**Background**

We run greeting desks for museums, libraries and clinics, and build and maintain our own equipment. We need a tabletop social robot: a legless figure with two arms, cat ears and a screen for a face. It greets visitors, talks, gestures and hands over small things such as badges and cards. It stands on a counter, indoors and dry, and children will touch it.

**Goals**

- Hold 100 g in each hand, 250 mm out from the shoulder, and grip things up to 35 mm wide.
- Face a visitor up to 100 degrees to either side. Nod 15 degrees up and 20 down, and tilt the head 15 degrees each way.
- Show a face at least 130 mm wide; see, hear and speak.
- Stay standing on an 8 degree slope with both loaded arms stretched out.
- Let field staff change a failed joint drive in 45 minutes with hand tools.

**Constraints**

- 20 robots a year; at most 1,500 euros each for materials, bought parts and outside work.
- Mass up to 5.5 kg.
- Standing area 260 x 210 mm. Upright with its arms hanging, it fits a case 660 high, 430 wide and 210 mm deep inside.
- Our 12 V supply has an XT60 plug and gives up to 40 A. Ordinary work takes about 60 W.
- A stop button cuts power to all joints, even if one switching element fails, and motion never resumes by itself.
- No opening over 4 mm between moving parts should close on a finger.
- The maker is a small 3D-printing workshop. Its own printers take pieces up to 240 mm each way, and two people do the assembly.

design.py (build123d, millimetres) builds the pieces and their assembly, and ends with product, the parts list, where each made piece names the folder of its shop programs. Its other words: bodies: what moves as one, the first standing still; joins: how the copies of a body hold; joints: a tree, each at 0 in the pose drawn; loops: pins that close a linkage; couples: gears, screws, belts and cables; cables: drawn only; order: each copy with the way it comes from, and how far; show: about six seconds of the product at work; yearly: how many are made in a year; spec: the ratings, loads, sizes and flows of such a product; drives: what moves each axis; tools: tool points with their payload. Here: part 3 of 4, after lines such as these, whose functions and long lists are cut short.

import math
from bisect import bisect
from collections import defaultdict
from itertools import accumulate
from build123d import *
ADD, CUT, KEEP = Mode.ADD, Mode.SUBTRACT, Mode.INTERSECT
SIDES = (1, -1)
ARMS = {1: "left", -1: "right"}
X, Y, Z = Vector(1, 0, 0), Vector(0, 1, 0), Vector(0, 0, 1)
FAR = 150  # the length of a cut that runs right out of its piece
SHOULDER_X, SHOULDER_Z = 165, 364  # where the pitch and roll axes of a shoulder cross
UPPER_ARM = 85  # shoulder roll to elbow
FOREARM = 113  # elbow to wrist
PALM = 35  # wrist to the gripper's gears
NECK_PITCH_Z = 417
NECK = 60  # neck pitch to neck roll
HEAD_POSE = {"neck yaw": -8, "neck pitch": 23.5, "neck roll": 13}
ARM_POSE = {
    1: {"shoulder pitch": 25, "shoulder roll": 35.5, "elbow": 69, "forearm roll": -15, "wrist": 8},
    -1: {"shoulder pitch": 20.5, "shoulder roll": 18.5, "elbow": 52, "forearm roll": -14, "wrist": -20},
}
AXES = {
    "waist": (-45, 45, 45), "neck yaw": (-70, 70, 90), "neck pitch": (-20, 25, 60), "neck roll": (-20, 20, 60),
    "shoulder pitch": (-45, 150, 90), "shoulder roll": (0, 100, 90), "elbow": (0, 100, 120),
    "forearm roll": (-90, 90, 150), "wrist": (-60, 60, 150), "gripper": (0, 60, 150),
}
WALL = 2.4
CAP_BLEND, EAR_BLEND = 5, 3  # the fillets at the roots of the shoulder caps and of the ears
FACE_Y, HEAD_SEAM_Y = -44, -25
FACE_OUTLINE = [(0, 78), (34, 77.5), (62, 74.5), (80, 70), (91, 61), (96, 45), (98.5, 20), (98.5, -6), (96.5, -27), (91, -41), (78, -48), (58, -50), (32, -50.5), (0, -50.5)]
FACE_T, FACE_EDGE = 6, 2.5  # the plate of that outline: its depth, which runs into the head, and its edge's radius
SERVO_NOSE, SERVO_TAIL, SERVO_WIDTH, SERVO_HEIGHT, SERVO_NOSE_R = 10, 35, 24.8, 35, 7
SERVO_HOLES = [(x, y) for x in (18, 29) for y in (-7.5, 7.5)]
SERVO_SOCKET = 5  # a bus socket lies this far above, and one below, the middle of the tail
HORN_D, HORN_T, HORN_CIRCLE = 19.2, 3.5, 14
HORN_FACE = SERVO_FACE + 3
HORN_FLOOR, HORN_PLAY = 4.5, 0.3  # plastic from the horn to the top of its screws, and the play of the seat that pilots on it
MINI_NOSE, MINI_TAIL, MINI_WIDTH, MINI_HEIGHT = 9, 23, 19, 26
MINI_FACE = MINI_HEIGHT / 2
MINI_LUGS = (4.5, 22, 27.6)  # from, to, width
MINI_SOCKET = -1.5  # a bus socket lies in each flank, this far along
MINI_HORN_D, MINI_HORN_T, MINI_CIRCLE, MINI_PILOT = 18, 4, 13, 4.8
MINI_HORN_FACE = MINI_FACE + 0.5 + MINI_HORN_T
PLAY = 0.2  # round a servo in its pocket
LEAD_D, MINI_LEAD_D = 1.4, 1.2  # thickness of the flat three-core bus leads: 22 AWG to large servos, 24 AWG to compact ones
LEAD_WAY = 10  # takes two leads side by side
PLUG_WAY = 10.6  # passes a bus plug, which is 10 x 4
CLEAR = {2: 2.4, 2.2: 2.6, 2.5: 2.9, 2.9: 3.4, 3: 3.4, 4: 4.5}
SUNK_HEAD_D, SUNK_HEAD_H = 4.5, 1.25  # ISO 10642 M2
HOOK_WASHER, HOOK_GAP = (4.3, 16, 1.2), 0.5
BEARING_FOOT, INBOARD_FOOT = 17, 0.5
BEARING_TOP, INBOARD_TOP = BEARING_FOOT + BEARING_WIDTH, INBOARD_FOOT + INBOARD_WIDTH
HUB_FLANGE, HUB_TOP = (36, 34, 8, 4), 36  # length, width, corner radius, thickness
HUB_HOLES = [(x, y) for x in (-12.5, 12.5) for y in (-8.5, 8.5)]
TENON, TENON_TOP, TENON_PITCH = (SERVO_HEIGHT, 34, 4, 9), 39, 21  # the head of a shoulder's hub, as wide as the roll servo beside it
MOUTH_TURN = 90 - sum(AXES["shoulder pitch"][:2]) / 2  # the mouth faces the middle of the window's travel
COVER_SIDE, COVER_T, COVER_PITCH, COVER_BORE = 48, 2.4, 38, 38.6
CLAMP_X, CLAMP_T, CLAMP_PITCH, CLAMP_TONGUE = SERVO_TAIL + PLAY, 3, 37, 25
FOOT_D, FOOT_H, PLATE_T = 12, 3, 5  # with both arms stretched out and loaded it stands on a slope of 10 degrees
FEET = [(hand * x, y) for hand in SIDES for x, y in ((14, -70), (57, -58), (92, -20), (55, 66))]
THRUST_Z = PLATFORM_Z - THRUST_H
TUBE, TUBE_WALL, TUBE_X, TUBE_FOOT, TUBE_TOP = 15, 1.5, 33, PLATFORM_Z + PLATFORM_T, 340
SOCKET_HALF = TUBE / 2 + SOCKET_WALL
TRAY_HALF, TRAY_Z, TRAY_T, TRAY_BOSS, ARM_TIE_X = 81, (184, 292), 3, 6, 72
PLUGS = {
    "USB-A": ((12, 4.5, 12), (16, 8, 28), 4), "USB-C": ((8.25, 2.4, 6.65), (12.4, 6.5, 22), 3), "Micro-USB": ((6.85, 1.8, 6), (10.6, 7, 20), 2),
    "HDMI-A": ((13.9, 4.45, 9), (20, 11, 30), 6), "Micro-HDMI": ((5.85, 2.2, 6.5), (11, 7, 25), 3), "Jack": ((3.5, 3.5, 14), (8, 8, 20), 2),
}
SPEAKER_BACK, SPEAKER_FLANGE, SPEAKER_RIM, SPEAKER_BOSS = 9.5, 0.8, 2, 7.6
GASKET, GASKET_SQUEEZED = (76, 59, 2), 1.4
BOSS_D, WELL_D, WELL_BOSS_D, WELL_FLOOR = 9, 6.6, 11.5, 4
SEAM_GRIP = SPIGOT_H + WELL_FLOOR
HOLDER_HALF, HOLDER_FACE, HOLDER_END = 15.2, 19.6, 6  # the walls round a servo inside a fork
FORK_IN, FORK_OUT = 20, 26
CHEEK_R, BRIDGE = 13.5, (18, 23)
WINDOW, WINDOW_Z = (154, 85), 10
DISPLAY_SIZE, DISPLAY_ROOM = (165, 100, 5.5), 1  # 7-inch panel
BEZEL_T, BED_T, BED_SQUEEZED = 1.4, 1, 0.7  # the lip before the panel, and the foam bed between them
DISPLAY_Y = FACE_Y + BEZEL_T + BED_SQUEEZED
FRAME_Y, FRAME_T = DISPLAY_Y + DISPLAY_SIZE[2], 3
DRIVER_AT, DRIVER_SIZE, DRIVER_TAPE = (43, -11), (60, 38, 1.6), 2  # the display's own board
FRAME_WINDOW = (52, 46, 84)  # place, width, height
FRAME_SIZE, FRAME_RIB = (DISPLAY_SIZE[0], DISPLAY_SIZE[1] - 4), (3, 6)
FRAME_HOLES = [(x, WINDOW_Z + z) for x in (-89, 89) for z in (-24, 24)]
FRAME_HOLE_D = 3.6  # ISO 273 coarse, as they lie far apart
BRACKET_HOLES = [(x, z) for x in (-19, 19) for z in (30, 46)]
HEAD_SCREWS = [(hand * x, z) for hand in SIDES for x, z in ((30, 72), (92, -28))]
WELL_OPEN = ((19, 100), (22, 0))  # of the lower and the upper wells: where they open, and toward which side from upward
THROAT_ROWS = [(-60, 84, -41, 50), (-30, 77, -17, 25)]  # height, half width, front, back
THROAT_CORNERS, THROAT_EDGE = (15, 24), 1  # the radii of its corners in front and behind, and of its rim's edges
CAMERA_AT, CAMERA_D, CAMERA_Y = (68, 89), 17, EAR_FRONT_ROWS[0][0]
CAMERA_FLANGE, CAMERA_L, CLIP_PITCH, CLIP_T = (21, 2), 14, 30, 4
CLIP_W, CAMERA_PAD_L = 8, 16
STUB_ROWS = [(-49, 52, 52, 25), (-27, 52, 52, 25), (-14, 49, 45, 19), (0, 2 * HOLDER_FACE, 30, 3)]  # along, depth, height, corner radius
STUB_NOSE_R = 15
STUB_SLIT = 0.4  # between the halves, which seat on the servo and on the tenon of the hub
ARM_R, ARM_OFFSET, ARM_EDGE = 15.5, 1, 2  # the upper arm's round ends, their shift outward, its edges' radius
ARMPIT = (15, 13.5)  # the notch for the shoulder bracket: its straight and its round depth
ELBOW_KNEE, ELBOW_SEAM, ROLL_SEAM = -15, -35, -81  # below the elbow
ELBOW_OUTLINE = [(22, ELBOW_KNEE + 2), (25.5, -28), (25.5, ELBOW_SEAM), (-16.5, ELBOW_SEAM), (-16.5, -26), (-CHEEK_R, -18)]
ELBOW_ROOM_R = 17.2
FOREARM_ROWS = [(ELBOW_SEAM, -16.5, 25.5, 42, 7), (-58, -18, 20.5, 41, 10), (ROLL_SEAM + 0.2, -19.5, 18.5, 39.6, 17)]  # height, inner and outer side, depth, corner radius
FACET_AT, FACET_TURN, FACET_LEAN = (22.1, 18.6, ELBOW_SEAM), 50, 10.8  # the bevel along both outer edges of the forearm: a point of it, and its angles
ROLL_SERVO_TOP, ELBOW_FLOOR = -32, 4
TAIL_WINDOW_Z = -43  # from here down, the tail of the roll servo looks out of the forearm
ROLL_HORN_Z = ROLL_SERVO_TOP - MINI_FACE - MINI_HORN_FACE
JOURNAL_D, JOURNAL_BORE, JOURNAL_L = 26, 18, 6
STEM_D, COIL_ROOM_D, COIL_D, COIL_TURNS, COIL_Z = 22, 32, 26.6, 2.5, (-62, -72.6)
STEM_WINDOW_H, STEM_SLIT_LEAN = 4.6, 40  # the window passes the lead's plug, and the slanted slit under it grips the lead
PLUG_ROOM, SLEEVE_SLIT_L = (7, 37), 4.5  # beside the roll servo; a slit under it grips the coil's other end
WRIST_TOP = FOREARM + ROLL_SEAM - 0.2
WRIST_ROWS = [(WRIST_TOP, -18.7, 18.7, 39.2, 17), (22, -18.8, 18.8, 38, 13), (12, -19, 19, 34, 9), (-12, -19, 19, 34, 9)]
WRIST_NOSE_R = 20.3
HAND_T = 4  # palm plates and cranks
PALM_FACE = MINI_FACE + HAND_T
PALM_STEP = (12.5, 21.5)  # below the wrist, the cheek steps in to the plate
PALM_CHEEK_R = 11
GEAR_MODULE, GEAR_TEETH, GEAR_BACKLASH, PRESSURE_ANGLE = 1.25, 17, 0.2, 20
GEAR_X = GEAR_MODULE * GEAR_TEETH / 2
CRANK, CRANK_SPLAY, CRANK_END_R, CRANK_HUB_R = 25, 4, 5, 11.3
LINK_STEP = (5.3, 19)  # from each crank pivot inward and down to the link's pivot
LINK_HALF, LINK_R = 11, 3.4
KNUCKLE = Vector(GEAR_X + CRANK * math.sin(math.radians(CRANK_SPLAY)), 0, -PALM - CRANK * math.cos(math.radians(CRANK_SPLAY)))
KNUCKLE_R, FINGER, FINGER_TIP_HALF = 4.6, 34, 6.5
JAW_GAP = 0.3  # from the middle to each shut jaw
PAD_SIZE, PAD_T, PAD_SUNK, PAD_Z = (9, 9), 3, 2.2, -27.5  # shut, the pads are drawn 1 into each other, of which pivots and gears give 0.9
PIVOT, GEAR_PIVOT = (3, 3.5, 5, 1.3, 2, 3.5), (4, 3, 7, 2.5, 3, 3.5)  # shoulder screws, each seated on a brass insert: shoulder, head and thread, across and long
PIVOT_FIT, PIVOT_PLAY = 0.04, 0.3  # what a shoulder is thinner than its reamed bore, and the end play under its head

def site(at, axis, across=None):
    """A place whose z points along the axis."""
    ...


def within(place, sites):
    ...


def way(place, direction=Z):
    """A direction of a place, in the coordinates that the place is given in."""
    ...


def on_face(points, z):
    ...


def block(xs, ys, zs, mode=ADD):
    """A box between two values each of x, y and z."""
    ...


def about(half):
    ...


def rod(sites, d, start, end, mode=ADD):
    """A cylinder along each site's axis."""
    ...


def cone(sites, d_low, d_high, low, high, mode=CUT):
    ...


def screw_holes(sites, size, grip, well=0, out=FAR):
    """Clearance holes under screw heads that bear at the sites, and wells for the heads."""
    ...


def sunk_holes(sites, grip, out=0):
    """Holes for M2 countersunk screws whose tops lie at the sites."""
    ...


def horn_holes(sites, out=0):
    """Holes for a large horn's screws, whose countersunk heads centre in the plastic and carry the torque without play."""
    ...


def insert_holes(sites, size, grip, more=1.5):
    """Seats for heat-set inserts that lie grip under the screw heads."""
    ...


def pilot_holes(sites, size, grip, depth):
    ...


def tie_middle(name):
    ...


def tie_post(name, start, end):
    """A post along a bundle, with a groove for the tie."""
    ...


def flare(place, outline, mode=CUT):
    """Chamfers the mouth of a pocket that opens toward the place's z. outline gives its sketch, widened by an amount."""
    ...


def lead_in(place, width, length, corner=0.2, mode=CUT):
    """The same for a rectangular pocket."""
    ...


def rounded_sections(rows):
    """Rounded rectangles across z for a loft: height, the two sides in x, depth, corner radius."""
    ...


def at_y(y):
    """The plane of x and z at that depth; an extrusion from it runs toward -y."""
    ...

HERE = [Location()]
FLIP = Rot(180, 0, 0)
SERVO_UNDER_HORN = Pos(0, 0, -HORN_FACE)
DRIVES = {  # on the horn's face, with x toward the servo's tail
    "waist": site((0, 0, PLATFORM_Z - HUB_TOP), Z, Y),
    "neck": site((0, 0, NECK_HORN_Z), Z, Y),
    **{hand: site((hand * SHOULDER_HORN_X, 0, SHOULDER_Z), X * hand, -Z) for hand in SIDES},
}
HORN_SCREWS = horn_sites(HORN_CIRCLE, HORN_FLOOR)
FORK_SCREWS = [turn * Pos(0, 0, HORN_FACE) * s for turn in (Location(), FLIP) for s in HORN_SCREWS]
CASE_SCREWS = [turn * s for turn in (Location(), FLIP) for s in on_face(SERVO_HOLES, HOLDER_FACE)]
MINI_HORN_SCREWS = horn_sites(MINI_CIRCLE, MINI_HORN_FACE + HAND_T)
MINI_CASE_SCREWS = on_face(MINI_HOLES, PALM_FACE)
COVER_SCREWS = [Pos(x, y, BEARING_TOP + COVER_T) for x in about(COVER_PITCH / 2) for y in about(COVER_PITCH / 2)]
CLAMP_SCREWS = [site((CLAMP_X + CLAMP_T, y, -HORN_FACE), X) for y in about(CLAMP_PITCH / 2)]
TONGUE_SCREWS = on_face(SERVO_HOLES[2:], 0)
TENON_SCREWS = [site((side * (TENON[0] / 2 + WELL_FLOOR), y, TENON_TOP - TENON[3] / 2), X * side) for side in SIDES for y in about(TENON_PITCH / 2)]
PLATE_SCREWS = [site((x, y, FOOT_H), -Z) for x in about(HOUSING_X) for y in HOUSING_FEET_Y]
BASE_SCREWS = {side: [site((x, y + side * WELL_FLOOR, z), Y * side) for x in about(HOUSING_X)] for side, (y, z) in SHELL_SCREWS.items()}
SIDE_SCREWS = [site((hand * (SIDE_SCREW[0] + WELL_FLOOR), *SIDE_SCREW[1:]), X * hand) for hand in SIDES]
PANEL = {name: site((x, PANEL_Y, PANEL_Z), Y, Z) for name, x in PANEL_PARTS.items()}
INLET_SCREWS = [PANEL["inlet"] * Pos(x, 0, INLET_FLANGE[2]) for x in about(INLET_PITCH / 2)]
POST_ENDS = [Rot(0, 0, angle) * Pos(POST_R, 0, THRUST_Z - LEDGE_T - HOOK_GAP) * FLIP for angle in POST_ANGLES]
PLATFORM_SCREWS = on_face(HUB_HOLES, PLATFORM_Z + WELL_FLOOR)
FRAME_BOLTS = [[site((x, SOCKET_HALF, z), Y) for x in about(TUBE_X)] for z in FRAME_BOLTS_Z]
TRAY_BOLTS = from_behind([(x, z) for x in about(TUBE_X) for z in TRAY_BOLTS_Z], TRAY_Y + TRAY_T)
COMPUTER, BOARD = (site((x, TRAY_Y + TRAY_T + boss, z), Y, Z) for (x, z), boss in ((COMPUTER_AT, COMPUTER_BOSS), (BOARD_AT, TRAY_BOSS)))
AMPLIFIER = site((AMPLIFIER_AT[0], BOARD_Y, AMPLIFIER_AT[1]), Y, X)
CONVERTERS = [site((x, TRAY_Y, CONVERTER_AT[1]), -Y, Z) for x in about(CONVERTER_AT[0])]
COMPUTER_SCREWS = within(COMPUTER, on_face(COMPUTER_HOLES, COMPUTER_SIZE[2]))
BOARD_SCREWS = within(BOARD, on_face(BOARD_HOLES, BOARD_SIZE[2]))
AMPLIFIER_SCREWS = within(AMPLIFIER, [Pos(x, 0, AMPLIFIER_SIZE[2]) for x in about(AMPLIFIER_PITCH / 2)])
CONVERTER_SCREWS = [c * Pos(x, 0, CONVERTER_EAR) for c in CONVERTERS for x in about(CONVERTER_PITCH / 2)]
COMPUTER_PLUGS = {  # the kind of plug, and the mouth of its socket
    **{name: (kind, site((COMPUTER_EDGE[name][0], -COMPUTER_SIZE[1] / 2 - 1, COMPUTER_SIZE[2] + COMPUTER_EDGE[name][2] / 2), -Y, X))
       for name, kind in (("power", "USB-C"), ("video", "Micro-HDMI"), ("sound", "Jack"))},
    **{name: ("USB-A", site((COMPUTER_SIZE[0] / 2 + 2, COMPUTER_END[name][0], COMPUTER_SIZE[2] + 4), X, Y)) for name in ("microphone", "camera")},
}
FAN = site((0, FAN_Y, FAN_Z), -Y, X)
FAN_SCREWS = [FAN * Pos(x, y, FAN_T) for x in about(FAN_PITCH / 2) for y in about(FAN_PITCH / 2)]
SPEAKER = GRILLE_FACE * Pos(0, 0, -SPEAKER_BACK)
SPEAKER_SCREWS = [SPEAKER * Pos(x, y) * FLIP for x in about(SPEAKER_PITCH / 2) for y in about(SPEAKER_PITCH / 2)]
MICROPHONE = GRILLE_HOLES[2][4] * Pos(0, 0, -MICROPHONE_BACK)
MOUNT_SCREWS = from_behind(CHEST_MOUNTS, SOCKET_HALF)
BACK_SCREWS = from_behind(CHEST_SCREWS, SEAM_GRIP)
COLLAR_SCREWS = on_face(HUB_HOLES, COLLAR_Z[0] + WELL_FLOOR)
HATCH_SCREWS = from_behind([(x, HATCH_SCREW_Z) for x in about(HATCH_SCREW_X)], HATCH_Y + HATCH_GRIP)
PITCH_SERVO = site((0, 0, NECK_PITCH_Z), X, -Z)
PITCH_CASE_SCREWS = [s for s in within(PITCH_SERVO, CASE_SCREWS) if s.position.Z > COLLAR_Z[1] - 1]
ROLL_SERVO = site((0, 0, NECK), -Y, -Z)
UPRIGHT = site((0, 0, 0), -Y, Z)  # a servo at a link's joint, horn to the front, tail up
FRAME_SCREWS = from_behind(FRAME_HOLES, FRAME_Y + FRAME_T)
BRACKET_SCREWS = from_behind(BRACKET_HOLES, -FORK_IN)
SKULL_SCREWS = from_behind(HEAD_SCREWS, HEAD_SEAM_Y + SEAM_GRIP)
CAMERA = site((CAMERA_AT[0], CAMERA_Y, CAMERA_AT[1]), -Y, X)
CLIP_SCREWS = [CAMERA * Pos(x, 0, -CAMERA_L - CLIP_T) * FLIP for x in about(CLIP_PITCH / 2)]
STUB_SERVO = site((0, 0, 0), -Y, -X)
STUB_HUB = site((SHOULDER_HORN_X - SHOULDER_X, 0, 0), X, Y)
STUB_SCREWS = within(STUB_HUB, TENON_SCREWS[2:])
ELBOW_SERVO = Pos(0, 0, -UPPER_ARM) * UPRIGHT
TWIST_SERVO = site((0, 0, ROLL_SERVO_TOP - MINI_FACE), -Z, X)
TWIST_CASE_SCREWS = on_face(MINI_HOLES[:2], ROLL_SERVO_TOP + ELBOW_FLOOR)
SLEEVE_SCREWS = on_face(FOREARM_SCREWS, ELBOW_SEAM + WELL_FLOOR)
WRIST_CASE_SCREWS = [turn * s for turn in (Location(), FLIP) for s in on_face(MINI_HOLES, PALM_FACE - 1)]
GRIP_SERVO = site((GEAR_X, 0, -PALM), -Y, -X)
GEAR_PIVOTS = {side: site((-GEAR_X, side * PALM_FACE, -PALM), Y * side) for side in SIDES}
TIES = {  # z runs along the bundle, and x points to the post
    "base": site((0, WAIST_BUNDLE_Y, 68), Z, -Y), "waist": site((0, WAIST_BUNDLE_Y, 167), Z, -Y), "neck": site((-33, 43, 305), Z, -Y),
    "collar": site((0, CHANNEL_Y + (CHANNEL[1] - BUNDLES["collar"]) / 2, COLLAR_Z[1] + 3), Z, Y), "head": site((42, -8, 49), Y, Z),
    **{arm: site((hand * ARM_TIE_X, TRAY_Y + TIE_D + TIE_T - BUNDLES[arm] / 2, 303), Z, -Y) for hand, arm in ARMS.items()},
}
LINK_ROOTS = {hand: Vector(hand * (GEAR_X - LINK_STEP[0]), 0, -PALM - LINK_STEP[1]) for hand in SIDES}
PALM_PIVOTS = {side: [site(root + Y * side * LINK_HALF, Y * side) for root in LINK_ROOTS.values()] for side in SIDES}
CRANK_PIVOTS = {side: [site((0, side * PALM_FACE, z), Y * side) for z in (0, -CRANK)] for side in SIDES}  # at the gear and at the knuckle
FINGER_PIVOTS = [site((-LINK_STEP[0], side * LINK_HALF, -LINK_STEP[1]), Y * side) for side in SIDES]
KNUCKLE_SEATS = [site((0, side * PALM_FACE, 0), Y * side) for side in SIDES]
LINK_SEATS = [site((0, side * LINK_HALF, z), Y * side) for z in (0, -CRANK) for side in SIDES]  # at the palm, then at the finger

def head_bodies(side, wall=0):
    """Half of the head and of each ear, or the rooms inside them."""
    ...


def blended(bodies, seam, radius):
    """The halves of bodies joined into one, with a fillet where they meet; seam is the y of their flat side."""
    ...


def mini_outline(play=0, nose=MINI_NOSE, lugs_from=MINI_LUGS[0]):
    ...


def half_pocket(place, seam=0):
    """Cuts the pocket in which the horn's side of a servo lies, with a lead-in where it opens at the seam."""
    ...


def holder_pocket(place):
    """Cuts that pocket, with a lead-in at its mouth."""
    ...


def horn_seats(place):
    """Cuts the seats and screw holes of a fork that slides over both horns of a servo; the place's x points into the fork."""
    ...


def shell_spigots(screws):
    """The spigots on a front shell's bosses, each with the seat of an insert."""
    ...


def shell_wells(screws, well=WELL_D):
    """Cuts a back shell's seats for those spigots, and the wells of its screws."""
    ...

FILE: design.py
def make_neck_yoke():
    """The fork on the pitch servo, which carries the roll servo above it."""
    with BuildPart() as yoke:
        with BuildSketch(Plane.YZ):
            Circle(CHEEK_R)
            Polygon((-CHEEK_R, 0), (CHEEK_R, 0), (HOLDER_FACE, BRIDGE[0]), (HOLDER_FACE, BRIDGE[1]), (-HOLDER_FACE, BRIDGE[1]), (-HOLDER_FACE, BRIDGE[0]), align=None)
        extrude(amount=FORK_OUT, both=True)
        chamfer(yoke.edges().filter_by(Axis.Y).group_by(Axis.Z)[-1], 3)
        block(about(FORK_IN), about(FORK_OUT), (-FORK_OUT, BRIDGE[0]), CUT)
        block(about(HOLDER_HALF), about(HOLDER_FACE), (BRIDGE[1], NECK + HOLDER_END))
        holder_pocket(ROLL_SERVO)
        block(about(6), (-SERVO_SOCKET - 4, FORK_OUT), (BRIDGE[0], NECK - SERVO_TAIL + 1), CUT)  # way for the lead
        sunk_holes(within(ROLL_SERVO, CASE_SCREWS), 3)
        horn_seats(site((0, 0, 0), X, Z))
    return yoke.part


def make_roll_bracket():
    """The fork on the roll servo, which carries the display frame."""
    width, top = 2 * BRACKET_HOLES[-1][0] + 10, BRACKET_HOLES[-1][1] + 6
    with BuildPart() as bracket:
        with BuildSketch(at_y(FORK_OUT)):
            Circle(CHEEK_R)
            Polygon((-CHEEK_R, 0), (CHEEK_R, 0), (CHEEK_R, BRIDGE[1] + 1), (-CHEEK_R, BRIDGE[1] + 1), align=None)
        extrude(amount=2 * FORK_OUT)
        with BuildSketch(at_y(-FORK_IN)):
            Polygon((-CHEEK_R, 6), (CHEEK_R, 6), (width / 2, BRIDGE[1]), (width / 2, top), (-width / 2, top), (-width / 2, BRIDGE[1]), align=None)
        extrude(amount=FORK_OUT - FORK_IN)
        with BuildSketch(Plane.YZ):  # gusset
            Polygon((-FORK_IN, BRIDGE[1]), (FORK_IN, BRIDGE[1]), (-FORK_IN, top), align=None)
        extrude(amount=2, both=True)
        block(about(FORK_OUT), about(FORK_IN), (-FORK_OUT, BRIDGE[0] + 1), CUT)
        horn_seats(UPRIGHT)
        screw_holes(BRACKET_SCREWS, 3, FORK_OUT - FORK_IN)
    return bracket.part


def make_display_frame():
    with BuildPart() as frame:
        with BuildSketch(at_y(FRAME_Y + FRAME_T)):
            with Locations((0, WINDOW_Z)):
                RectangleRounded(*FRAME_SIZE, 5)
                RectangleRounded(2 * FRAME_HOLES[-1][0] + 9, FRAME_HOLES[-1][1] - FRAME_HOLES[0][1] + 9, 4.5)
            with Locations(*[(x, WINDOW_Z) for x in about(FRAME_WINDOW[0])]):
                RectangleRounded(*FRAME_WINDOW[1:], 4, mode=CUT)
            with Locations(DRIVER_AT):
                RectangleRounded(DRIVER_SIZE[0] + 4, DRIVER_SIZE[1] + 4, 4, mode=CUT)
        extrude(amount=FRAME_T)
        for side in SIDES:  # ribs along the top and the bottom
            edge = WINDOW_Z + side * FRAME_SIZE[1] / 2
            block(about(FRAME_SIZE[0] / 2 - 5), (FRAME_Y, FRAME_Y + FRAME_T + FRAME_RIB[1]), (edge, edge - side * FRAME_RIB[0]))
        tie_post("head", FRAME_Y - TIES["head"].position.Y, 5)
        rod(BRACKET_SCREWS, BOSS_D, FRAME_Y + FORK_IN, FORK_IN - FORK_OUT)
        insert_holes(BRACKET_SCREWS, 3, FORK_OUT - FORK_IN)
        rod(FRAME_SCREWS, FRAME_HOLE_D, -FRAME_T, 0, CUT)
    return frame.part


def throat(shell):
    """Cuts the opening in which the neck swings, and rounds its rim. It flares, so that it passes squarely through the shell."""
    sections = []
    for z, half, front, back in THROAT_ROWS:
        with BuildSketch(Plane.XY.offset(z), mode=Mode.PRIVATE) as opening:
            with Locations((0, front)):
                Rectangle(2 * half, back - front, align=(Align.CENTER, Align.MIN))
            for end, radius in zip((0, -1), THROAT_CORNERS):
                fillet(opening.vertices().group_by(Axis.Y)[end], radius)
        sections.append(opening.sketch)
    whole = shell.part
    funnel = loft(sections, ruled=True, mode=CUT)
    fillet([edge for edge in new_edges(whole, funnel, combined=shell.part) if abs(edge.center().Y - HEAD_SEAM_Y) > 0.1], THROAT_EDGE)


def face_plate(wall=0):
    """The flat plate round the screen, which stands proud of the head, or the room inside it."""
    whole = FACE_OUTLINE + [(-x, z) for x, z in FACE_OUTLINE[-2:0:-1]]
    with BuildPart() as plate:
        with BuildSketch(at_y(FACE_Y + wall)):
            with BuildLine():
                Spline(*whole, periodic=True)
            make_face()
            if wall:
                offset(amount=-wall - 1)
        extrude(amount=-FACE_T)
        if not wall:
            fillet(plate.faces().sort_by(Axis.Y)[0].edges(), FACE_EDGE)
    return plate.part


def make_head_front():
    width, height = (size + 2 * DISPLAY_ROOM for size in DISPLAY_SIZE[:2])
    with BuildPart(mode=Mode.PRIVATE) as room:  # bosses
        add([*head_bodies(-1, WALL), face_plate(WALL)])
        rod(FRAME_SCREWS, BOSS_D, -20, -FRAME_T, CUT)
        rod(SKULL_SCREWS, BOSS_D, -30, -SEAM_GRIP, CUT)
        rod([CAMERA], CAMERA_FLANGE[0] + 2, CAMERA_FLANGE[1] - CAMERA_L, 5, CUT)
        rod(CLIP_SCREWS, 6, -30, -CLIP_T, CUT)
        for half_x, half_z in ((width / 2 + 1.8, height / 2 + 1.8), (1, FAR), (FAR, 1)):  # the display's rim, and ribs from it to the wall
            block(about(half_x), (FACE_Y - 1, FRAME_Y - 2), [WINDOW_Z + z for z in about(half_z)], CUT)
    with BuildPart() as front:
        add([blended(head_bodies(-1), HEAD_SEAM_Y, EAR_BLEND), face_plate()])
        add(room.part, mode=CUT)
        block(about(width / 2), (FACE_Y + BEZEL_T, FRAME_Y), [WINDOW_Z + z for z in about(height / 2)], CUT)
        lead_in(site((0, FRAME_Y - 2, WINDOW_Z), Y, X), width, height)
        with BuildSketch(at_y(DISPLAY_Y)):
            with Locations((0, WINDOW_Z)):
                RectangleRounded(*WINDOW, 1)
        extrude(amount=FAR, mode=CUT)
        rod([CAMERA], CAMERA_D + 0.4, -CAMERA_L, 2, CUT)
        throat(front)
        insert_holes(FRAME_SCREWS, 3, FRAME_T)
        shell_spigots(SKULL_SCREWS)
        pilot_holes(CLIP_SCREWS, 2.2, CLIP_T, 8)
    return front.part


def make_head_back():
    with BuildPart(mode=Mode.PRIVATE) as room:
        add(head_bodies(1, WALL))
        rod(SKULL_SCREWS, WELL_BOSS_D, -SEAM_GRIP, FAR, CUT)
    with BuildPart() as back:
        add(blended(head_bodies(1), HEAD_SEAM_Y, EAR_BLEND))
        add(room.part, mode=CUT)
        throat(back)
        shell_wells(SKULL_SCREWS)
        for x, z in HEAD_SCREWS:  # the wells open where the skull falls away
            y, angle = WELL_OPEN[z > 0]
            with Locations(Pos(x, y, z) * Rot(0, math.copysign(angle, x), 0)):
                Box(WELL_D, FAR, FAR, align=(Align.CENTER, Align.MIN, Align.MIN), mode=CUT)
    return back.part


def make_display_bed():
    with BuildPart() as bed:
        with BuildSketch():
            RectangleRounded(*DISPLAY_SIZE[:2], 1)
            RectangleRounded(*(size + 1 for size in WINDOW), 1, mode=CUT)
        extrude(amount=BED_T)
    return bed.part


def make_camera_clip():
    with BuildPart() as clip:
        with BuildSketch():
            SlotCenterToCenter(CLIP_PITCH, CLIP_W)
            with GridLocations(CLIP_PITCH, 0, 2, 1):
                Circle(CLEAR[2.2] / 2, mode=CUT)
        extrude(amount=CLIP_T)
        block(about(CAMERA_FLANGE[0] / 2 + 0.5), about(CLIP_W), (0, GASKET_SQUEEZED), CUT)
    return clip.part


def make_camera_pad():
    """Foam as thick as the speaker's gasket, which presses the camera into its seat and keeps it from turning."""
    with BuildPart() as pad:
        with BuildSketch():
            RectangleRounded(CAMERA_PAD_L, CLIP_W, 1.5)
        extrude(amount=GASKET[2])
    return pad.part

# ---- Arm: each link hangs down from its joint, with its outer side toward +x


def make_shoulder_half():
    """Two of these, one turned over, are screwed to the roll servo and to the tenon of the hub."""
    tenon = STUB_HUB.position.X + TENON_TOP + PLAY
    with BuildPart() as half:
        for x, depth, height, corner in STUB_ROWS:
            with BuildSketch(Plane.YZ.offset(x)):
                RectangleRounded(depth, height, corner)
        loft(ruled=True)
        rod([STUB_SERVO], 2 * STUB_NOSE_R, *about(HOLDER_FACE))
        block(about(FAR), (-STUB_SLIT / 2, FAR), about(FAR), CUT)
        block((-ARM_R - 0.5, FAR), (-FAR, -HOLDER_FACE), about(FAR), CUT)  # the flat that the upper arm swings over
        half_pocket(STUB_SERVO, STUB_SLIT / 2)
        with BuildSketch(Plane.YZ.offset(tenon)):
            RectangleRounded(TENON[0], TENON[1] + 2 * PLAY, TENON[2])
        extrude(amount=-FAR, mode=CUT)
        lead_in(site((tenon - TENON[3] / 2 - 1, -STUB_SLIT / 2, 0), Y, X), TENON[3] + 2, TENON[1] + 2 * PLAY)
        block((tenon, -SERVO_TAIL), (-11, 0), about(SERVO_WIDTH / 2 + 3), CUT)  # room for the plug
        block((-SERVO_TAIL, -8), (-LEAD_WAY / 2, 0), about(SERVO_WIDTH / 2 + 3), CUT)  # way for the leads to elbow and hand
        block((-8, 10), (-LEAD_WAY / 2, 0), about(FAR), CUT)
        sunk_holes(within(STUB_SERVO, CASE_SCREWS[:4]), 3, 10)
        screw_holes(STUB_SCREWS, 3, WELL_FLOOR, 6.2)
    return half.part


def make_upper_arm_half(side):
    """The half in front (-1) of the left arm, which is also the half behind of the right arm, or its mirror image."""
    elbow, swing = Vector(0, -UPPER_ARM), math.radians(AXES["elbow"][1] - 90)
    with BuildPart() as half:
        with BuildSketch(Plane.XZ):
            with Locations((ARM_OFFSET, -UPPER_ARM / 2)):
                SlotCenterToCenter(UPPER_ARM, 2 * ARM_R, rotation=90)
        extrude(amount=FORK_OUT)
        fillet(half.faces().sort_by(Axis.Y)[0].edges(), ARM_EDGE)
        block(about(FAR), (-FORK_IN, 0), (-10, FAR), CUT)
        with BuildSketch(Plane.YZ.offset(ARM_R - 2)):  # the notch in which the shoulder bracket swings
            Rectangle(2 * FORK_IN, 2 * ARMPIT[0])
            with Locations((0, -ARMPIT[0])):
                Ellipse(FORK_IN, ARMPIT[1])
        extrude(amount=-2 * ARM_R, mode=CUT)
        block(about(SERVO_WIDTH / 2 - 0.4), (WALL - FORK_OUT + 0.6, 0), (-UPPER_ARM + SERVO_TAIL, -sum(ARMPIT) - WALL), CUT)
        block(about(3), (-LEAD_WAY / 2, 0), (-UPPER_ARM, 0), CUT)  # way for the leads from the shoulder
        with BuildSketch(at_y(-HOLDER_FACE)):  # the step in which the elbow fork swings
            r = CHEEK_R + 0.7
            with Locations(elbow):
                Circle(r)
                Polygon((r * math.sin(swing), r * math.cos(swing)), (-2 * r, r / math.cos(swing) + 2 * r * math.tan(swing)), (-2 * r, -2 * r), (2 * r, -2 * r),
                        (2 * r, 0.6), (ARM_R, 0.6), (0.9 * r, 0.44 * r), align=None)
        extrude(amount=FORK_OUT, mode=CUT)
        half_pocket(ELBOW_SERVO)
        block((0, SERVO_WIDTH / 2 + 2.5), (-2, 0), (-UPPER_ARM, -UPPER_ARM + SERVO_TAIL + 10), CUT)  # way for the lead to the forearm
        block(about(FAR), (-2, 0), (-FAR, -UPPER_ARM), CUT)
        rod([UPRIGHT], HORN_D + HORN_PLAY, 0, HORN_FACE, CUT)
        horn_holes(within(UPRIGHT, FORK_SCREWS[:4]), FORK_OUT)
        sunk_holes(within(ELBOW_SERVO, CASE_SCREWS[:4]), 3, 10)
        along, across = SERVO_HOLES[0]  # the inner screw next to the elbow lies open to the step
        block([across + x for x in about(SUNK_HEAD_D / 2)], (-FAR, -HOLDER_FACE), (-UPPER_ARM + CHEEK_R - 2, -UPPER_ARM + along), CUT)
        if side > 0:
            mirror(about=Plane.XZ, mode=Mode.REPLACE)
    return half.part


def forearm_facets():
    """Cuts the bevels that run from the elbow down the forearm."""
    x, y, z = FACET_AT
    with Locations(*[Pos(x, side * y, z) * Rot(0, 0, side * FACET_TURN) * Rot(0, FACET_LEAN, 0) for side in SIDES]):
        Box(10, 40, FAR, align=(Align.MIN, Align.CENTER, Align.CENTER), mode=CUT)


def make_elbow_fork():
    _, inner, outer, _, _ = FOREARM_ROWS[0]
    swing = AXES["elbow"][1]
    with BuildPart() as fork:
        with BuildSketch(Plane.XZ):
            Circle(CHEEK_R)
            Polygon(*[(-CHEEK_R, 0), (0.9 * CHEEK_R, 0.435 * CHEEK_R), *ELBOW_OUTLINE][::-1], align=None)
        extrude(amount=FORK_OUT, both=True)
        loft(list(rounded_sections([(z, inner - 3, outer + 3, 2 * FORK_OUT, 10) for z in (CHEEK_R + 1, ELBOW_KNEE)] + FOREARM_ROWS[:1])), ruled=True, mode=KEEP)
        forearm_facets()
        with BuildSketch(Plane.XZ):  # the room in which the upper arm swings
            Circle(ELBOW_ROOM_R)
            for angle in (0, swing):
                with Locations(Rot(0, 0, angle)):
                    Rectangle(2 * ARM_R + 1.4, 40, align=(Align.CENTER, Align.MIN))
        extrude(amount=FORK_IN, both=True, mode=CUT)
        with BuildSketch(Plane.XY.offset(ROLL_SERVO_TOP + ELBOW_FLOOR)):
            with Locations((2.5, 0)):
                RectangleRounded(29, 32, 6)
        extrude(amount=-ROLL_SERVO_TOP - ELBOW_FLOOR, mode=CUT)
        with BuildSketch(Plane.XY.offset(ROLL_SERVO_TOP)):
            add(mini_outline(PLAY))
        extrude(amount=-10, mode=CUT)
        flare(Pos(0, 0, ELBOW_SEAM) * FLIP, lambda more: mini_outline(PLAY + more))
        block([MINI_SOCKET + x for x in about(PLUG_WAY / 2)], (-16, -MINI_WIDTH / 2), (ELBOW_SEAM, 0), CUT)  # way for the lead and its plug
        sunk_holes(TWIST_CASE_SCREWS, ELBOW_FLOOR)
        screw_holes(SLEEVE_SCREWS, 2.2, WELL_FLOOR, 4.8)
        horn_seats(site((0, 0, 0), -Y, -Z))
    return fork.part


def make_forearm():
    """The sleeve round the roll servo, with the collar in which the lower forearm turns."""
    servo_end = ROLL_SERVO_TOP - MINI_HEIGHT
    with BuildPart() as forearm:
        loft(list(rounded_sections(FOREARM_ROWS)), ruled=True)
        forearm_facets()
        with BuildSketch(Plane.XY.offset(ELBOW_SEAM)):
            add(mini_outline(PLAY))
        extrude(amount=servo_end - ELBOW_SEAM, mode=CUT)
        with BuildSketch(Plane.XZ.shift_origin((MINI_SOCKET, 0, 0))):  # room for the plugs, and a funnel to the lead's slit
            room, slit, neck = PLUG_ROOM[0] / 2, MINI_LEAD_D / 2, servo_end + SLEEVE_SLIT_L
            flank = [(room, ELBOW_SEAM), (room, neck + room - slit), (slit, neck), (slit, servo_end + 1.5), (slit + 1.5, servo_end)]
            Polygon(*flank[::-1], *((-x, z) for x, z in flank), align=None)
        extrude(amount=PLUG_ROOM[1] / 2, both=True, mode=CUT)
        flare(Pos(0, 0, ELBOW_SEAM), lambda more: mini_outline(PLAY + more))
        block((MINI_LUGS[0] + 3, FAR), about(MINI_LUGS[2] / 2 + PLAY), (servo_end, TAIL_WINDOW_Z), CUT)
        rod(HERE, COIL_ROOM_D, ROLL_SEAM + JOURNAL_L, servo_end, CUT)
        rod(HERE, JOURNAL_D + 0.5, ROLL_SEAM, servo_end, CUT)
        cone(HERE, JOURNAL_D + 2.1, JOURNAL_D + 0.5, ROLL_SEAM, ROLL_SEAM + 0.8)
        pilot_holes(SLEEVE_SCREWS, 2.2, WELL_FLOOR, 7)
    return forearm.part


def stem_mouths():
    """Where the lead passes the stem's wall, with x pointing outward."""
    return [Rot(0, 0, 90 * side) * Pos((STEM_D + JOURNAL_BORE) / 4, 0) for side in SIDES]


def make_lower_forearm():
    """About the wrist axis. From its journal, a stem reaches up to the horn of the roll servo."""
    horn, low, neck = FOREARM + ROLL_HORN_Z, WRIST_ROWS[-1][0], FOREARM + ROLL_SEAM + JOURNAL_L
    with BuildPart(mode=Mode.PRIVATE) as swept:  # all that the palm leaves free
        with BuildSketch(Plane.XY):
            Polygon((0, -PALM_FACE - 1), (PALM_STEP[0] - 2, -PALM_FACE - 1), (WRIST_NOSE_R, 0.4 - MINI_FACE), (WRIST_NOSE_R, MINI_FACE - 0.4),
                    (PALM_STEP[0] - 2, PALM_FACE + 1), (0, PALM_FACE + 1), align=None)
        revolve(axis=Axis.Y)
        block(about(FAR), about(FAR), (2, FAR))
    with BuildPart() as lower:
        loft(list(rounded_sections(WRIST_ROWS)), ruled=True)
        add(swept.part, mode=KEEP)
        rod(HERE, JOURNAL_D, WRIST_TOP, neck)
        chamfer(lower.edges().sort_by(Axis.Z)[-1], 0.6)
        rod(HERE, STEM_D, neck, horn)
        chamfer(lower.edges().sort_by(Axis.Z)[-1], 0.6)
        block(about(MINI_LUGS[2] / 2 + PLAY), about(MINI_FACE + 0.1), (low, MINI_TAIL + PLAY), CUT)
        lead_in(site((0, 0, low), -Z, X), MINI_LUGS[2] + 2 * PLAY, MINI_HEIGHT + 0.2)
        block(about(MINI_LUGS[2] / 2 + 3.2), about(6), (low, WRIST_TOP - 2), CUT)  # ways for the leads
        block((0, FAR), about(3), (low, 2), CUT)
        rod([UPRIGHT], MINI_HORN_D + 0.8, *about(FORK_OUT), CUT)
        block(about(MINI_HORN_D / 2 + 0.4), about(FORK_OUT), (low, 0), CUT)
        rod(HERE, JOURNAL_BORE, 0, horn - HAND_T, CUT)
        for mouth in stem_mouths():  # one for each arm
            with BuildSketch(Plane(mouth * site((0, 0, horn - HAND_T - STEM_WINDOW_H / 2), X, Y))):
                RectangleRounded(PLUG_WAY, STEM_WINDOW_H, 1.5)
            extrude(amount=STEM_D / 4, both=True, mode=CUT)
            with Locations(mouth * Pos(0, 0, neck + 0.4) * Rot(0, 0, -STEM_SLIT_LEAN)):
                Box(STEM_D / 3, MINI_LEAD_D, STEM_WINDOW_H, align=(Align.CENTER, Align.CENTER, Align.MIN), mode=CUT)
            fillet(lower.edges(Select.LAST).filter_by(Axis.Z), 0.4)
        rod(HERE, MINI_PILOT + 0.3, 0, horn, CUT)
        sunk_holes(within(Pos(0, 0, FOREARM) * TWIST_SERVO, MINI_HORN_SCREWS), HAND_T)
        sunk_holes(within(UPRIGHT, WRIST_CASE_SCREWS), HAND_T, 5)
    return lower.part


# ---- Hand: both hands are alike, with the driven gear toward +x


def make_palm(side):
    """The front (-1) or back plate, screwed to a wrist horn and to the gripper servo."""
    cheek = (MINI_HORN_FACE, MINI_HORN_FACE + HAND_T)
    face = Location() if side < 0 else FLIP
    root_x, _, root_z = LINK_ROOTS[1]
    with BuildPart() as palm:
        with BuildSketch(Plane.YZ):
            Polygon(*[(side * y, z) for y, z in [
                (cheek[0], 20), (cheek[1], 20), (cheek[1], -PALM_STEP[0]), (PALM_FACE, -PALM_STEP[1] - 0.8), (PALM_FACE, -70), (LINK_HALF + 0.3, -70),
                (LINK_HALF + 0.3, root_z + 4.5), (MINI_FACE, root_z + 4.5), (MINI_FACE, -PALM_STEP[1] + 0.5), (cheek[0], -PALM_STEP[0] + 0.3)]][::-side], align=None)
        extrude(amount=30, both=True)
        with BuildSketch(Plane.XZ):
            Circle(PALM_CHEEK_R)
            with Locations((GEAR_X, -PALM)):
                Circle(CRANK_HUB_R)
            with Locations((0, root_z)):
                SlotCenterToCenter(2 * root_x, 8)
            Polygon((-PALM_CHEEK_R, 0), (-13.5, -PALM_STEP[1]), (-16, -PALM + 7), (-16, -PALM - 7), (-12, -PALM - 14), (-root_x - 4, root_z), (root_x + 4, root_z),
                    (root_x + 5, -PALM - 13), (16, -PALM - 9), (16, -PALM_STEP[1]), (PALM_CHEEK_R, 0), align=None)
        extrude(amount=FORK_OUT, both=True, mode=KEEP)
        if side > 0:  # a wall before the servo's nose
            block((GEAR_X + MINI_NOSE + 0.4, GEAR_X + MINI_NOSE + 2.4), (-8, PALM_FACE), (-PALM - 9, -PALM + 9))
            block((GEAR_X, GEAR_X + MINI_NOSE + 1), (MINI_FACE, PALM_FACE), (-PALM - 9, -PALM + 9))
        rod([GRIP_SERVO * face], MINI_HORN_D + 0.6, MINI_FACE - 1, FORK_OUT, CUT)
        rod([UPRIGHT * face], MINI_PILOT + 0.3, 0, FORK_OUT, CUT)
        sunk_holes(within(UPRIGHT * face, MINI_HORN_SCREWS), HAND_T)
        sunk_holes(within(GRIP_SERVO * face, MINI_CASE_SCREWS), HAND_T, 5)
        insert_holes([GEAR_PIVOTS[side]], 3, 0, 0)
        pivot_holes(PALM_PIVOTS[side], PIVOT)
    return palm.part


def pivot_holes(seats, screw):
    """Cuts the reamed bore that turns on a shoulder screw, and the well for its head."""
    shoulder_d, shoulder_l, head_d = screw[:3]
    rod(seats, shoulder_d, 0, shoulder_l, CUT)
    rod(seats, head_d + 0.5, shoulder_l - PIVOT_PLAY, 10, CUT)


def gear_tooth():
    """An involute tooth that points along x."""
    pressure = math.radians(PRESSURE_ANGLE)
    base, root, tip = GEAR_X * math.cos(pressure), GEAR_X - 1.25 * GEAR_MODULE, GEAR_X + GEAR_MODULE
    involute = lambda angle: math.tan(angle) - angle
    half = lambda r: (math.pi * GEAR_MODULE - GEAR_BACKLASH) / (4 * GEAR_X) + involute(pressure) - involute(math.acos(min(base / r, 1)))
    flank = [(r * math.cos(half(r)), r * math.sin(half(r))) for r in (base + (tip - base) * k / 4 for k in range(5))]
    with BuildSketch() as tooth:
        with BuildLine():
            for hand in SIDES:
                Spline(*[(x, hand * y) for x, y in flank])
            Line(flank[-1], (flank[-1][0], -flank[-1][1]))
            Polyline(flank[0], (root - 0.5, flank[0][1]), (root - 0.5, -flank[0][1]), (flank[0][0], -flank[0][1]))
        make_face()
    return tooth.sketch


def make_crank(hand, side):
    """The crank on the horn (1) or its mate, about its own pivot, in front (-1) or behind. Both pairs mesh and share the torque."""
    pitch, root = 360 / GEAR_TEETH, GEAR_X - 1.25 * GEAR_MODULE
    lean = math.asin((CRANK_HUB_R - CRANK_END_R) / CRANK)
    with BuildPart() as crank:
        with BuildSketch(at_y(side * MINI_HORN_FACE + HAND_T * (side > 0))):
            Circle(root)
            with Locations((0, -CRANK)):
                Circle(CRANK_END_R)
            with BuildLine():
                flank = Vector(math.cos(lean), -math.sin(lean))
                crown, heel = Vector(CRANK_HUB_R, 0).rotate(Axis.Z, 65), Vector(root, 0).rotate(Axis.Z, 228)
                Polyline(heel, (0, root - 1), crown)
                RadiusArc(crown, flank * CRANK_HUB_R, CRANK_HUB_R)
                Polyline(flank * CRANK_HUB_R, flank * CRANK_END_R + (0, -CRANK), (-CRANK_END_R, -CRANK))
                ThreePointArc((-CRANK_END_R, -CRANK), (-3.6, -14), heel)
            make_face()
            with PolarLocations(0, 6, 180 - CRANK_SPLAY + pitch * (1 if hand > 0 else 1.5), -6 * pitch):
                add(gear_tooth())
            if hand < 0:
                mirror(about=Plane.YZ, mode=Mode.REPLACE)
        extrude(amount=HAND_T)
        face = site((0, 0, 0), Y * side, Z)
        if hand > 0:
            rod([face], MINI_PILOT + 0.3, 0, FORK_OUT, CUT)
            sunk_holes(within(face, MINI_HORN_SCREWS), HAND_T)
        else:
            pivot_holes(CRANK_PIVOTS[side][:1], GEAR_PIVOT)
        pivot_holes(CRANK_PIVOTS[side][1:], PIVOT)
    return crank.part


def make_finger():
    """About its pivot on the cranks, with the jaw toward -x."""
    jaw, link = JAW_GAP - KNUCKLE.X, Vector(-LINK_STEP[0], -LINK_STEP[1])
    with BuildPart() as finger:
        with BuildSketch(Plane.XZ):
            Circle(KNUCKLE_R)
            with BuildLine():
                ThreePointArc((KNUCKLE_R, 0), (0, -19), (jaw + 2.6, -FINGER))
                Polyline((jaw + 2.6, -FINGER), (jaw, -FINGER), (jaw, -13.5))
                ThreePointArc((jaw, -13.5), (-6.6, -8.5), (-KNUCKLE_R, 0))
                Line((-KNUCKLE_R, 0), (KNUCKLE_R, 0))
            make_face()
        extrude(amount=PALM_FACE, both=True)
        with BuildSketch(Plane.YZ):  # it thins toward the tip
            with BuildLine():
                for side in SIDES:
                    Line((side * PALM_FACE, 10), (side * PALM_FACE, -8))
                    TangentArc((side * PALM_FACE, -8), (side * FINGER_TIP_HALF, -FINGER), tangent=(0, -1))
                Line((-PALM_FACE, 10), (PALM_FACE, 10))
                Line((-FINGER_TIP_HALF, -FINGER), (FINGER_TIP_HALF, -FINGER))
            make_face()
        extrude(amount=20, both=True, mode=KEEP)
        with BuildSketch(Plane.XZ):  # the slot in which the link swings
            with Locations(link):
                Circle(LINK_R + 0.6)
            for angle in (0, AXES["gripper"][1] + CRANK_SPLAY + 2):
                with Locations(Pos(link) * Rot(0, 0, angle)):
                    Rectangle(2 * LINK_R + 1.2, 40, align=(Align.CENTER, Align.MIN))
            Polygon(link, (link.X, link.Y - LINK_R - 0.6), (10, link.Y - 13), (10, 10), (-30, 10), (-30, -8), align=None)
        extrude(amount=LINK_HALF + 0.3, both=True, mode=CUT)
        block((jaw - 1, jaw + PAD_SUNK), about(PAD_SIZE[0] / 2 + 0.2), [PAD_Z + z for z in about(PAD_SIZE[1] / 2 + 0.2)], CUT)
        insert_holes(KNUCKLE_SEATS, 2, 0, 2)
        pivot_holes(FINGER_PIVOTS, PIVOT)
    return finger.part


def make_finger_link():
    with BuildPart() as link:
        with BuildSketch(Plane.XZ):
            with Locations((0, -CRANK / 2)):
                SlotCenterToCenter(CRANK, 2 * LINK_R, rotation=90)
        extrude(amount=LINK_HALF, both=True)
        insert_holes(LINK_SEATS, 2, 0)
    return link.part


def make_jaw_pad():
    with BuildPart() as pad:
        with BuildSketch():
            RectangleRounded(*PAD_SIZE, 1.5)
        extrude(amount=PAD_T)
    return pad.part


# ---- The links as posed
LINKS = {"base": Location(), "torso": Location(), "collar": Rot(0, 0, HEAD_POSE["neck yaw"])}
LINKS["neck"] = LINKS["collar"] * Pos(0, 0, NECK_PITCH_Z) * Rot(HEAD_POSE["neck pitch"], 0, 0)
LINKS["head"] = LINKS["neck"] * Pos(0, 0, NECK) * Rot(0, HEAD_POSE["neck roll"], 0)
for hand, arm in ARMS.items():
    pose = ARM_POSE[hand]
    LINKS[f"{arm} shoulder"] = link = Pos(hand * SHOULDER_X, 0, SHOULDER_Z) * Rot(-pose["shoulder pitch"], 0, 0)
    LINKS[f"{arm} upper arm"] = link = link * Rot(0, -hand * pose["shoulder roll"], 0)
    LINKS[f"{arm} forearm"] = link = link * Pos(0, 0, -UPPER_ARM) * Rot(0, hand * pose["elbow"], 0)
    LINKS[f"{arm} lower forearm"] = link = link * Pos(0, 0, -FOREARM) * Rot(0, 0, pose["forearm roll"])
    LINKS[f"{arm} palm"] = link * Rot(0, hand * pose["wrist"], 0)

# ---- Copies, and the order in which they go together
PLACES, BODIES, JOINS, JOINTS, MOTORS, LOOPS, COUPLES, TOOLS, ORDER = defaultdict(list), defaultdict(list), [], [], [], [], [], [], []
SERVO_KINDS = {"large": ("Servo", 0.8, 2.45), "compact": ("Compact servo", 0.17, 0.5)}  # name, lasting and stall torque in N m
PAYLOAD_KG = 0.1
CLEARED_BY = {
    "neck yaw": {axis: -HEAD_POSE[axis] for axis in ("neck pitch", "neck roll")},
    "neck roll": {axis: -HEAD_POSE[axis] for axis in ("neck yaw", "neck pitch")},
    **{f"{arm} {axis}": {f"{arm} shoulder pitch": 50} for arm in ARMS.values() for axis in ("shoulder roll", "elbow", "wrist", "gripper")},
}


def copy(name, body, place):
    PLACES[name].append(place)
    BODIES[body].append(f"{name}-{len(PLACES[name])}")
    return BODIES[body][-1]


def put(steps, copies, direction=None, travel=0):
    steps.append({"put": copies} | ({"from": direction, "travel": travel} if travel else {}))
    return copies[0]


def put_group(steps, name, own_steps, direction, travel):
    steps.append({"group": name, "steps": own_steps})
    put(steps, [f"@{name}"], direction, travel)


def fasten(steps, name, body, sites, travel=20):
    """Screws, nuts or inserts, each along its own axis; those that come the same way make one step."""
    batches = defaultdict(list)
    for s in sites:
        batches[tuple(round(v, 6) for v in way(s))].append(copy(name, body, s))
    for direction, copies in batches.items():
        put(steps, copies, direction, travel)
    return [c for copies in batches.values() for c in copies]


def with_inserts(name, body, place, *seats):
    """A printed piece with its heat-set inserts, built aside. A seat: size, screw sites, grip."""
    steps = []
    host = put(steps, [copy(name, body, place)])
    for size, sites, grip in seats:
        JOINS.extend([c, host, "press"] for c in fasten(steps, f"Insert M{size}", body, [place * s * Pos(0, 0, -grip) for s in sites], 12))  # knurled and melted in
    return host, steps


def hinge(name, on, moves, place, axis, span=None, **more):
    JOINTS.append({"name": name, "type": "hinge", "on": on, "moves": moves, "at": place.position, "axis": way(place, axis), "range": span} | more)


def servo(name, kind, on, moves, case_place, horn_place, axis, posed, idler=False):
    """The parts of one servo, and the joint that it drives; axis is given in the horn's coordinates."""
    piece, rated, peak = SERVO_KINDS[kind]
    low, high, speed = AXES[name.removeprefix("left ").removeprefix("right ")]
    parts = [copy(f"{piece} case", on, case_place), copy(f"{piece} horn", moves, horn_place)]
    hinge(name, on, moves, horn_place, axis, [low - posed, high - posed], **({"after": CLEARED_BY[name]} if name in CLEARED_BY else {}))
    MOTORS.append({"joint": name, "by": parts[:2], "rated": rated, "peak": peak, "speed": speed})
    return parts + [copy(f"{piece} idler", moves, horn_place * FLIP)] if idler else parts


def build_drive(steps, name, on, moves, drive, turn, axis, posed, housing, hub_name, *seats, window=0):
    """Sleeve, bearings, cover, servo with its clamp, and hub of the waist, the neck or a shoulder; it gives the hub's place.

    turn, window: the angles of the hub and of the sleeve on their axis.
    """
    turned, inner_rings = drive * Rot(0, 0, turn), []
    sleeve = put(steps, [copy("Bearing sleeve", on, drive * Rot(0, 0, window))], way(drive), BEARING_TOP + 4)
    JOINS.append([sleeve, housing, "glue"])  # epoxy, which fills the gap
    for bearing, foot in (("Inboard bearing", INBOARD_FOOT), ("Bearing", BEARING_FOOT)):
        seat = Pos(0, 0, foot)
        rings = [copy(f"{bearing} outer ring", on, drive * seat), copy(f"{bearing} balls", on, drive * seat), copy(f"{bearing} inner ring", moves, turned * seat)]
        put(steps, rings, way(drive), BEARING_TOP + 8 - foot)
        JOINS.append([rings[0], sleeve, "press"])
        inner_rings.append(rings[2])
    if name != "waist":
        put(steps, [copy("Bearing cover", on, drive)], way(drive), 15)
        fasten(steps, "Screw M3x8", on, within(drive, COVER_SCREWS))
    own = []
    put(own, servo(name, "large", on, moves, drive * SERVO_UNDER_HORN, turned * SERVO_UNDER_HORN, axis, posed))
    put(own, [copy("Servo clamp", on, drive)], way(drive, X), 15)
    fasten(own, "Servo screw", on, within(drive, TONGUE_SCREWS))
    put_group(steps, f"{name} servo", own, way(drive, X), 50)
    hub, own = with_inserts(hub_name, moves, turned, *seats)
    put_group(steps, f"{name} hub", own, way(drive), 30)
    if name != "waist":
        JOINS.extend([inner, hub, "press"] for inner in inner_rings)
    return turned


def couple_drive(steps, on, moves, drive, turned):
    """Once the hub has its height, the horn screws draw the servo up to it. The clamp is tightened last, wherever the servo then lies."""
    fasten(steps, "Horn screw", moves, within(turned, HORN_SCREWS), 50)
    fasten(steps, "Flange screw M3x8", on, within(drive, CLAMP_SCREWS))


def tie_up(name, body, host):
    """A cable tie, drawn shut once its leads are laid."""
    tie = copy("Cable tie", body, LINKS[body] * tie_middle(name))
    ORDER.append({"put": [tie], "in_place": "tied"})
    JOINS.append([tie, f"{host}-1", "tie"])


def plug_in(body, place, board, plugs):
    """Each plug is brought in from behind and pushed straight into its socket, whose contacts grip it."""
    for kind, mouth in plugs.values():
        plugged = copy(f"{kind} plug", body, place * mouth)
        ORDER.append({"put": [plugged], "path": [way(place * mouth) * (PLUGS[kind][0][2] + 0.5), way(LINKS[body], Y) * 70]})
        JOINS.append([plugged, f"{board}-1", "press"])


def bolt_through(steps, sites, grip, length=30):
    fasten(steps, f"Bolt M4x{length}", "torso", sites, 35)
    nuts = [copy("Lock nut", "torso", s * Pos(0, 0, -grip) * FLIP) for s in sites]
    put(steps, nuts, -Y, 15)


FLANGE_SEATS, TENON_SEATS = (3, on_face(HUB_HOLES, HUB_TOP), 0), (3, TENON_SCREWS, WELL_FLOOR)


def build_waist():
    housing, steps = with_inserts("Waist housing", "base", Location(), (4, PLATE_SCREWS, PLATE_T), (4, BASE_SCREWS[-1] + BASE_SCREWS[1], WELL_FLOOR),
                                  (3, within(DRIVES["waist"], CLAMP_SCREWS), CLAMP_T))
    hub = build_drive(steps, "waist", "base", "torso", DRIVES["waist"], -90, Z, 0, housing, "Waist hub", FLANGE_SEATS)
    seat = Pos(0, 0, THRUST_Z)
    washers = [copy("Thrust housing washer", "base", seat), copy("Thrust balls", "base", seat), copy("Thrust shaft washer", "torso", seat)]
    put(steps, washers, Z, 20)
    _, own = with_inserts("Waist platform", "torso", Location(), (4, POST_ENDS, 0))
    put_group(steps, "platform", own, Z, 25)
    JOINS.append([washers[0], housing, "rests"])
    fasten(steps, "Screw M3x8", "torso", PLATFORM_SCREWS)
    couple_drive(steps, "base", "torso", DRIVES["waist"], hub)
    fasten(steps, "Hook washer", "torso", POST_ENDS)
    fasten(steps, "Screw M4x10", "torso", [s * Pos(0, 0, HOOK_WASHER[2]) for s in POST_ENDS])
    plate = put(steps, [copy("Ballast plate", "base", Pos(0, 0, FOOT_H))], -Z, 10)
    fasten(steps, "Screw M4x10", "base", PLATE_SCREWS)
    feet = [copy("Foot", "base", s) for s in on_face(FEET, FOOT_H)]
    put(steps, feet, -Z, 10)
    JOINS.extend([foot, plate, "glue"] for foot in feet)  # self-adhesive
    ORDER.extend([{"group": "waist", "steps": steps}, {"put": ["@waist"]}])


def build_frame():
    """Spine, shoulder block and tray."""
    put(ORDER, [copy("Spine tube", "torso", Pos(x, 0, TUBE_FOOT)) for x in about(TUBE_X)], Z, 35)
    bolt_through(ORDER, FRAME_BOLTS[0], 2 * SOCKET_HALF)
    drives = [DRIVES[name] for name in ("neck", *SIDES)]
    beam, steps = with_inserts("Shoulder block", "torso", Location(), (3, [d * s for d in drives for s in CLAMP_SCREWS], CLAMP_T),
                               (3, [d * s for d in drives for s in COVER_SCREWS], COVER_T))
    hub = build_drive(steps, "neck yaw", "torso", "collar", DRIVES["neck"], HEAD_POSE["neck yaw"] - 90, Z, HEAD_POSE["neck yaw"], beam, "Bearing hub", FLANGE_SEATS)
    couple_drive(steps, "torso", "collar", DRIVES["neck"], hub)
    for hand, arm in ARMS.items():
        pitch = ARM_POSE[hand]["shoulder pitch"]
        hub = build_drive(steps, f"{arm} shoulder pitch", "torso", f"{arm} shoulder", DRIVES[hand], hand * (90 - pitch), Z * -hand, pitch, beam,
                          "Shoulder hub", TENON_SEATS, window=hand * MOUTH_TURN)
        couple_drive(steps, "torso", f"{arm} shoulder", DRIVES[hand], hub)
    put_group(ORDER, "shoulder block", steps, Z, 35)
    bolt_through(ORDER, FRAME_BOLTS[1], 2 * SOCKET_HALF)
    steps = []
    put(steps, [copy("Tray", "torso", Location())])
    put(steps, [copy("Converter", "torso", c) for c in CONVERTERS], -Y, 10)
    fasten(steps, "Tapping screw 2.9x9.5", "torso", CONVERTER_SCREWS)
    put_group(ORDER, "tray", steps, Y, 40)
    bolt_through(ORDER, TRAY_BOLTS, TUBE + TRAY_T, 25)
    put(ORDER, [copy(name, "torso", place) for name, place in (("Computer", COMPUTER), ("Power board", BOARD), ("Amplifier", AMPLIFIER))], Y, 30)
    fasten(ORDER, "Tapping screw 2.2x6.5", "torso", COMPUTER_SCREWS + BOARD_SCREWS + AMPLIFIER_SCREWS)
    plug_in("torso", COMPUTER, "Computer", COMPUTER_PLUGS)


def outward(hand):
    """The right arm takes the left arm's pieces, turned about their length."""
    return Rot(0, 0, 0 if hand > 0 else 180)


def build_shoulder(hand):
    arm, pose = ARMS[hand], ARM_POSE[hand]
    body, link = f"{arm} shoulder", LINKS[f"{arm} shoulder"]
    case = link * site((0, 0, 0), -Y, X * -hand)
    front = link * Rot(0, 0 if hand > 0 else 180, 0)
    for side, place in ((-1, front), (1, front * FLIP)):
        put(ORDER, [copy("Shoulder half", body, place)], way(link, Y * side), 30)
        fasten(ORDER, "Screw M3x8", body, within(place, STUB_SCREWS))
        if side < 0:
            put(ORDER, servo(f"{arm} shoulder roll", "large", body, f"{arm} upper arm", case, LINKS[f"{arm} upper arm"] * UPRIGHT, Z * hand, pose["shoulder roll"], True), way(link, Y), 45)
        fasten(ORDER, "Servo screw", body, within(case, CASE_SCREWS[:4] if side < 0 else CASE_SCREWS[4:]))
    tie_up(arm, "torso", "Tray")


def build_collar():
    collar, neck = LINKS["collar"], LINKS["neck"]
    put(ORDER, [copy("Collar", "collar", collar)], Z, 15)
    fasten(ORDER, "Screw M3x8", "collar", within(collar, COLLAR_SCREWS), 60)
    put(ORDER, servo("neck pitch", "large", "collar", "neck", collar * PITCH_SERVO, neck * site((0, 0, 0), X, Z), Z, HEAD_POSE["neck pitch"], True), Z, 50)
    fasten(ORDER, "Servo screw", "collar", within(collar, PITCH_CASE_SCREWS))
    put(ORDER, [copy("Collar cover", "collar", collar)], way(collar, Y), 15)
    fasten(ORDER, "Tapping screw 2.2x9.5", "collar", within(collar, HATCH_SCREWS))
    tie_up("collar", "collar", "Collar cover")

def build_shells():
    back, steps = with_inserts("Base back", "base", Location(), (3, SIDE_SCREWS, WELL_FLOOR))
    put(steps, [copy(f"Inlet {name}", "base", PANEL["inlet"]) for name in ("shell", "pins")], Y, 50)
    fasten(steps, "Tapping screw 2.9x9.5", "base", INLET_SCREWS, 40)
    switch = copy("Power switch", "base", PANEL["switch"])
    put(steps, [switch, copy("Fuse holder", "base", PANEL["fuse"]), copy("Stop button", "base", PANEL["stop"]), copy("Stop button head", "base", PANEL["stop"])], Y, 75)
    put(steps, [copy("Fuse holder nut", "base", PANEL["fuse"]), copy("Stop button nut", "base", PANEL["stop"])], -Y, 45)
    put(steps, [copy("Stop button contacts", "base", PANEL["stop"])], -Y, 10)
    JOINS.append([switch, back, "snap"])
    put_group(ORDER, "base back", steps, Y, 110)
    fasten(ORDER, "Screw M4x10", "base", BASE_SCREWS[1], 30)
    tie_up("base", "base", "Waist housing")
    tie_up("waist", "torso", "Waist platform")
    tie_up("neck", "torso", "Shoulder block")
    put(ORDER, [copy("Base front", "base", Location())], -Y, 100)
    fasten(ORDER, "Screw M4x10", "base", BASE_SCREWS[-1], 30)
    fasten(ORDER, "Screw M3x8", "base", SIDE_SCREWS)
    front, steps = with_inserts("Chest front", "torso", Location(), (3, SPEAKER_SCREWS, SPEAKER_FLANGE), (3, MOUNT_SCREWS, 2 * SOCKET_HALF), (3, BACK_SCREWS, WELL_FLOOR))
    behind = way(SPEAKER, -Z)
    JOINS.append([put(steps, [copy("Microphone", "torso", MICROPHONE)], behind, 20), front, "glue"])
    gasket = copy("Speaker gasket", "torso", SPEAKER * Pos(0, 0, SPEAKER_RIM + GASKET_SQUEEZED - GASKET[2]))
    JOINS.append([put(steps, [gasket], behind, 20), front, "glue"])
    put(steps, [copy(f"Speaker {name}", "torso", SPEAKER) for name in ("frame", "magnet", "cone", "terminals")], behind, 30)
    fasten(steps, "Screw M3x6", "torso", SPEAKER_SCREWS)
    put_group(ORDER, "chest front", steps, -Y, 80)
    fasten(ORDER, "Screw M3x25", "torso", MOUNT_SCREWS, 35)
    steps = []
    put(steps, [copy("Chest back", "torso", Location())])
    put(steps, [copy("Fan", "torso", FAN)], -Y, 20)
    fasten(steps, "Tapping screw 2.9x16", "torso", FAN_SCREWS, 25)
    put_group(ORDER, "chest back", steps, Y, 80)
    fasten(ORDER, "Screw M3x8", "torso", BACK_SCREWS, 60)
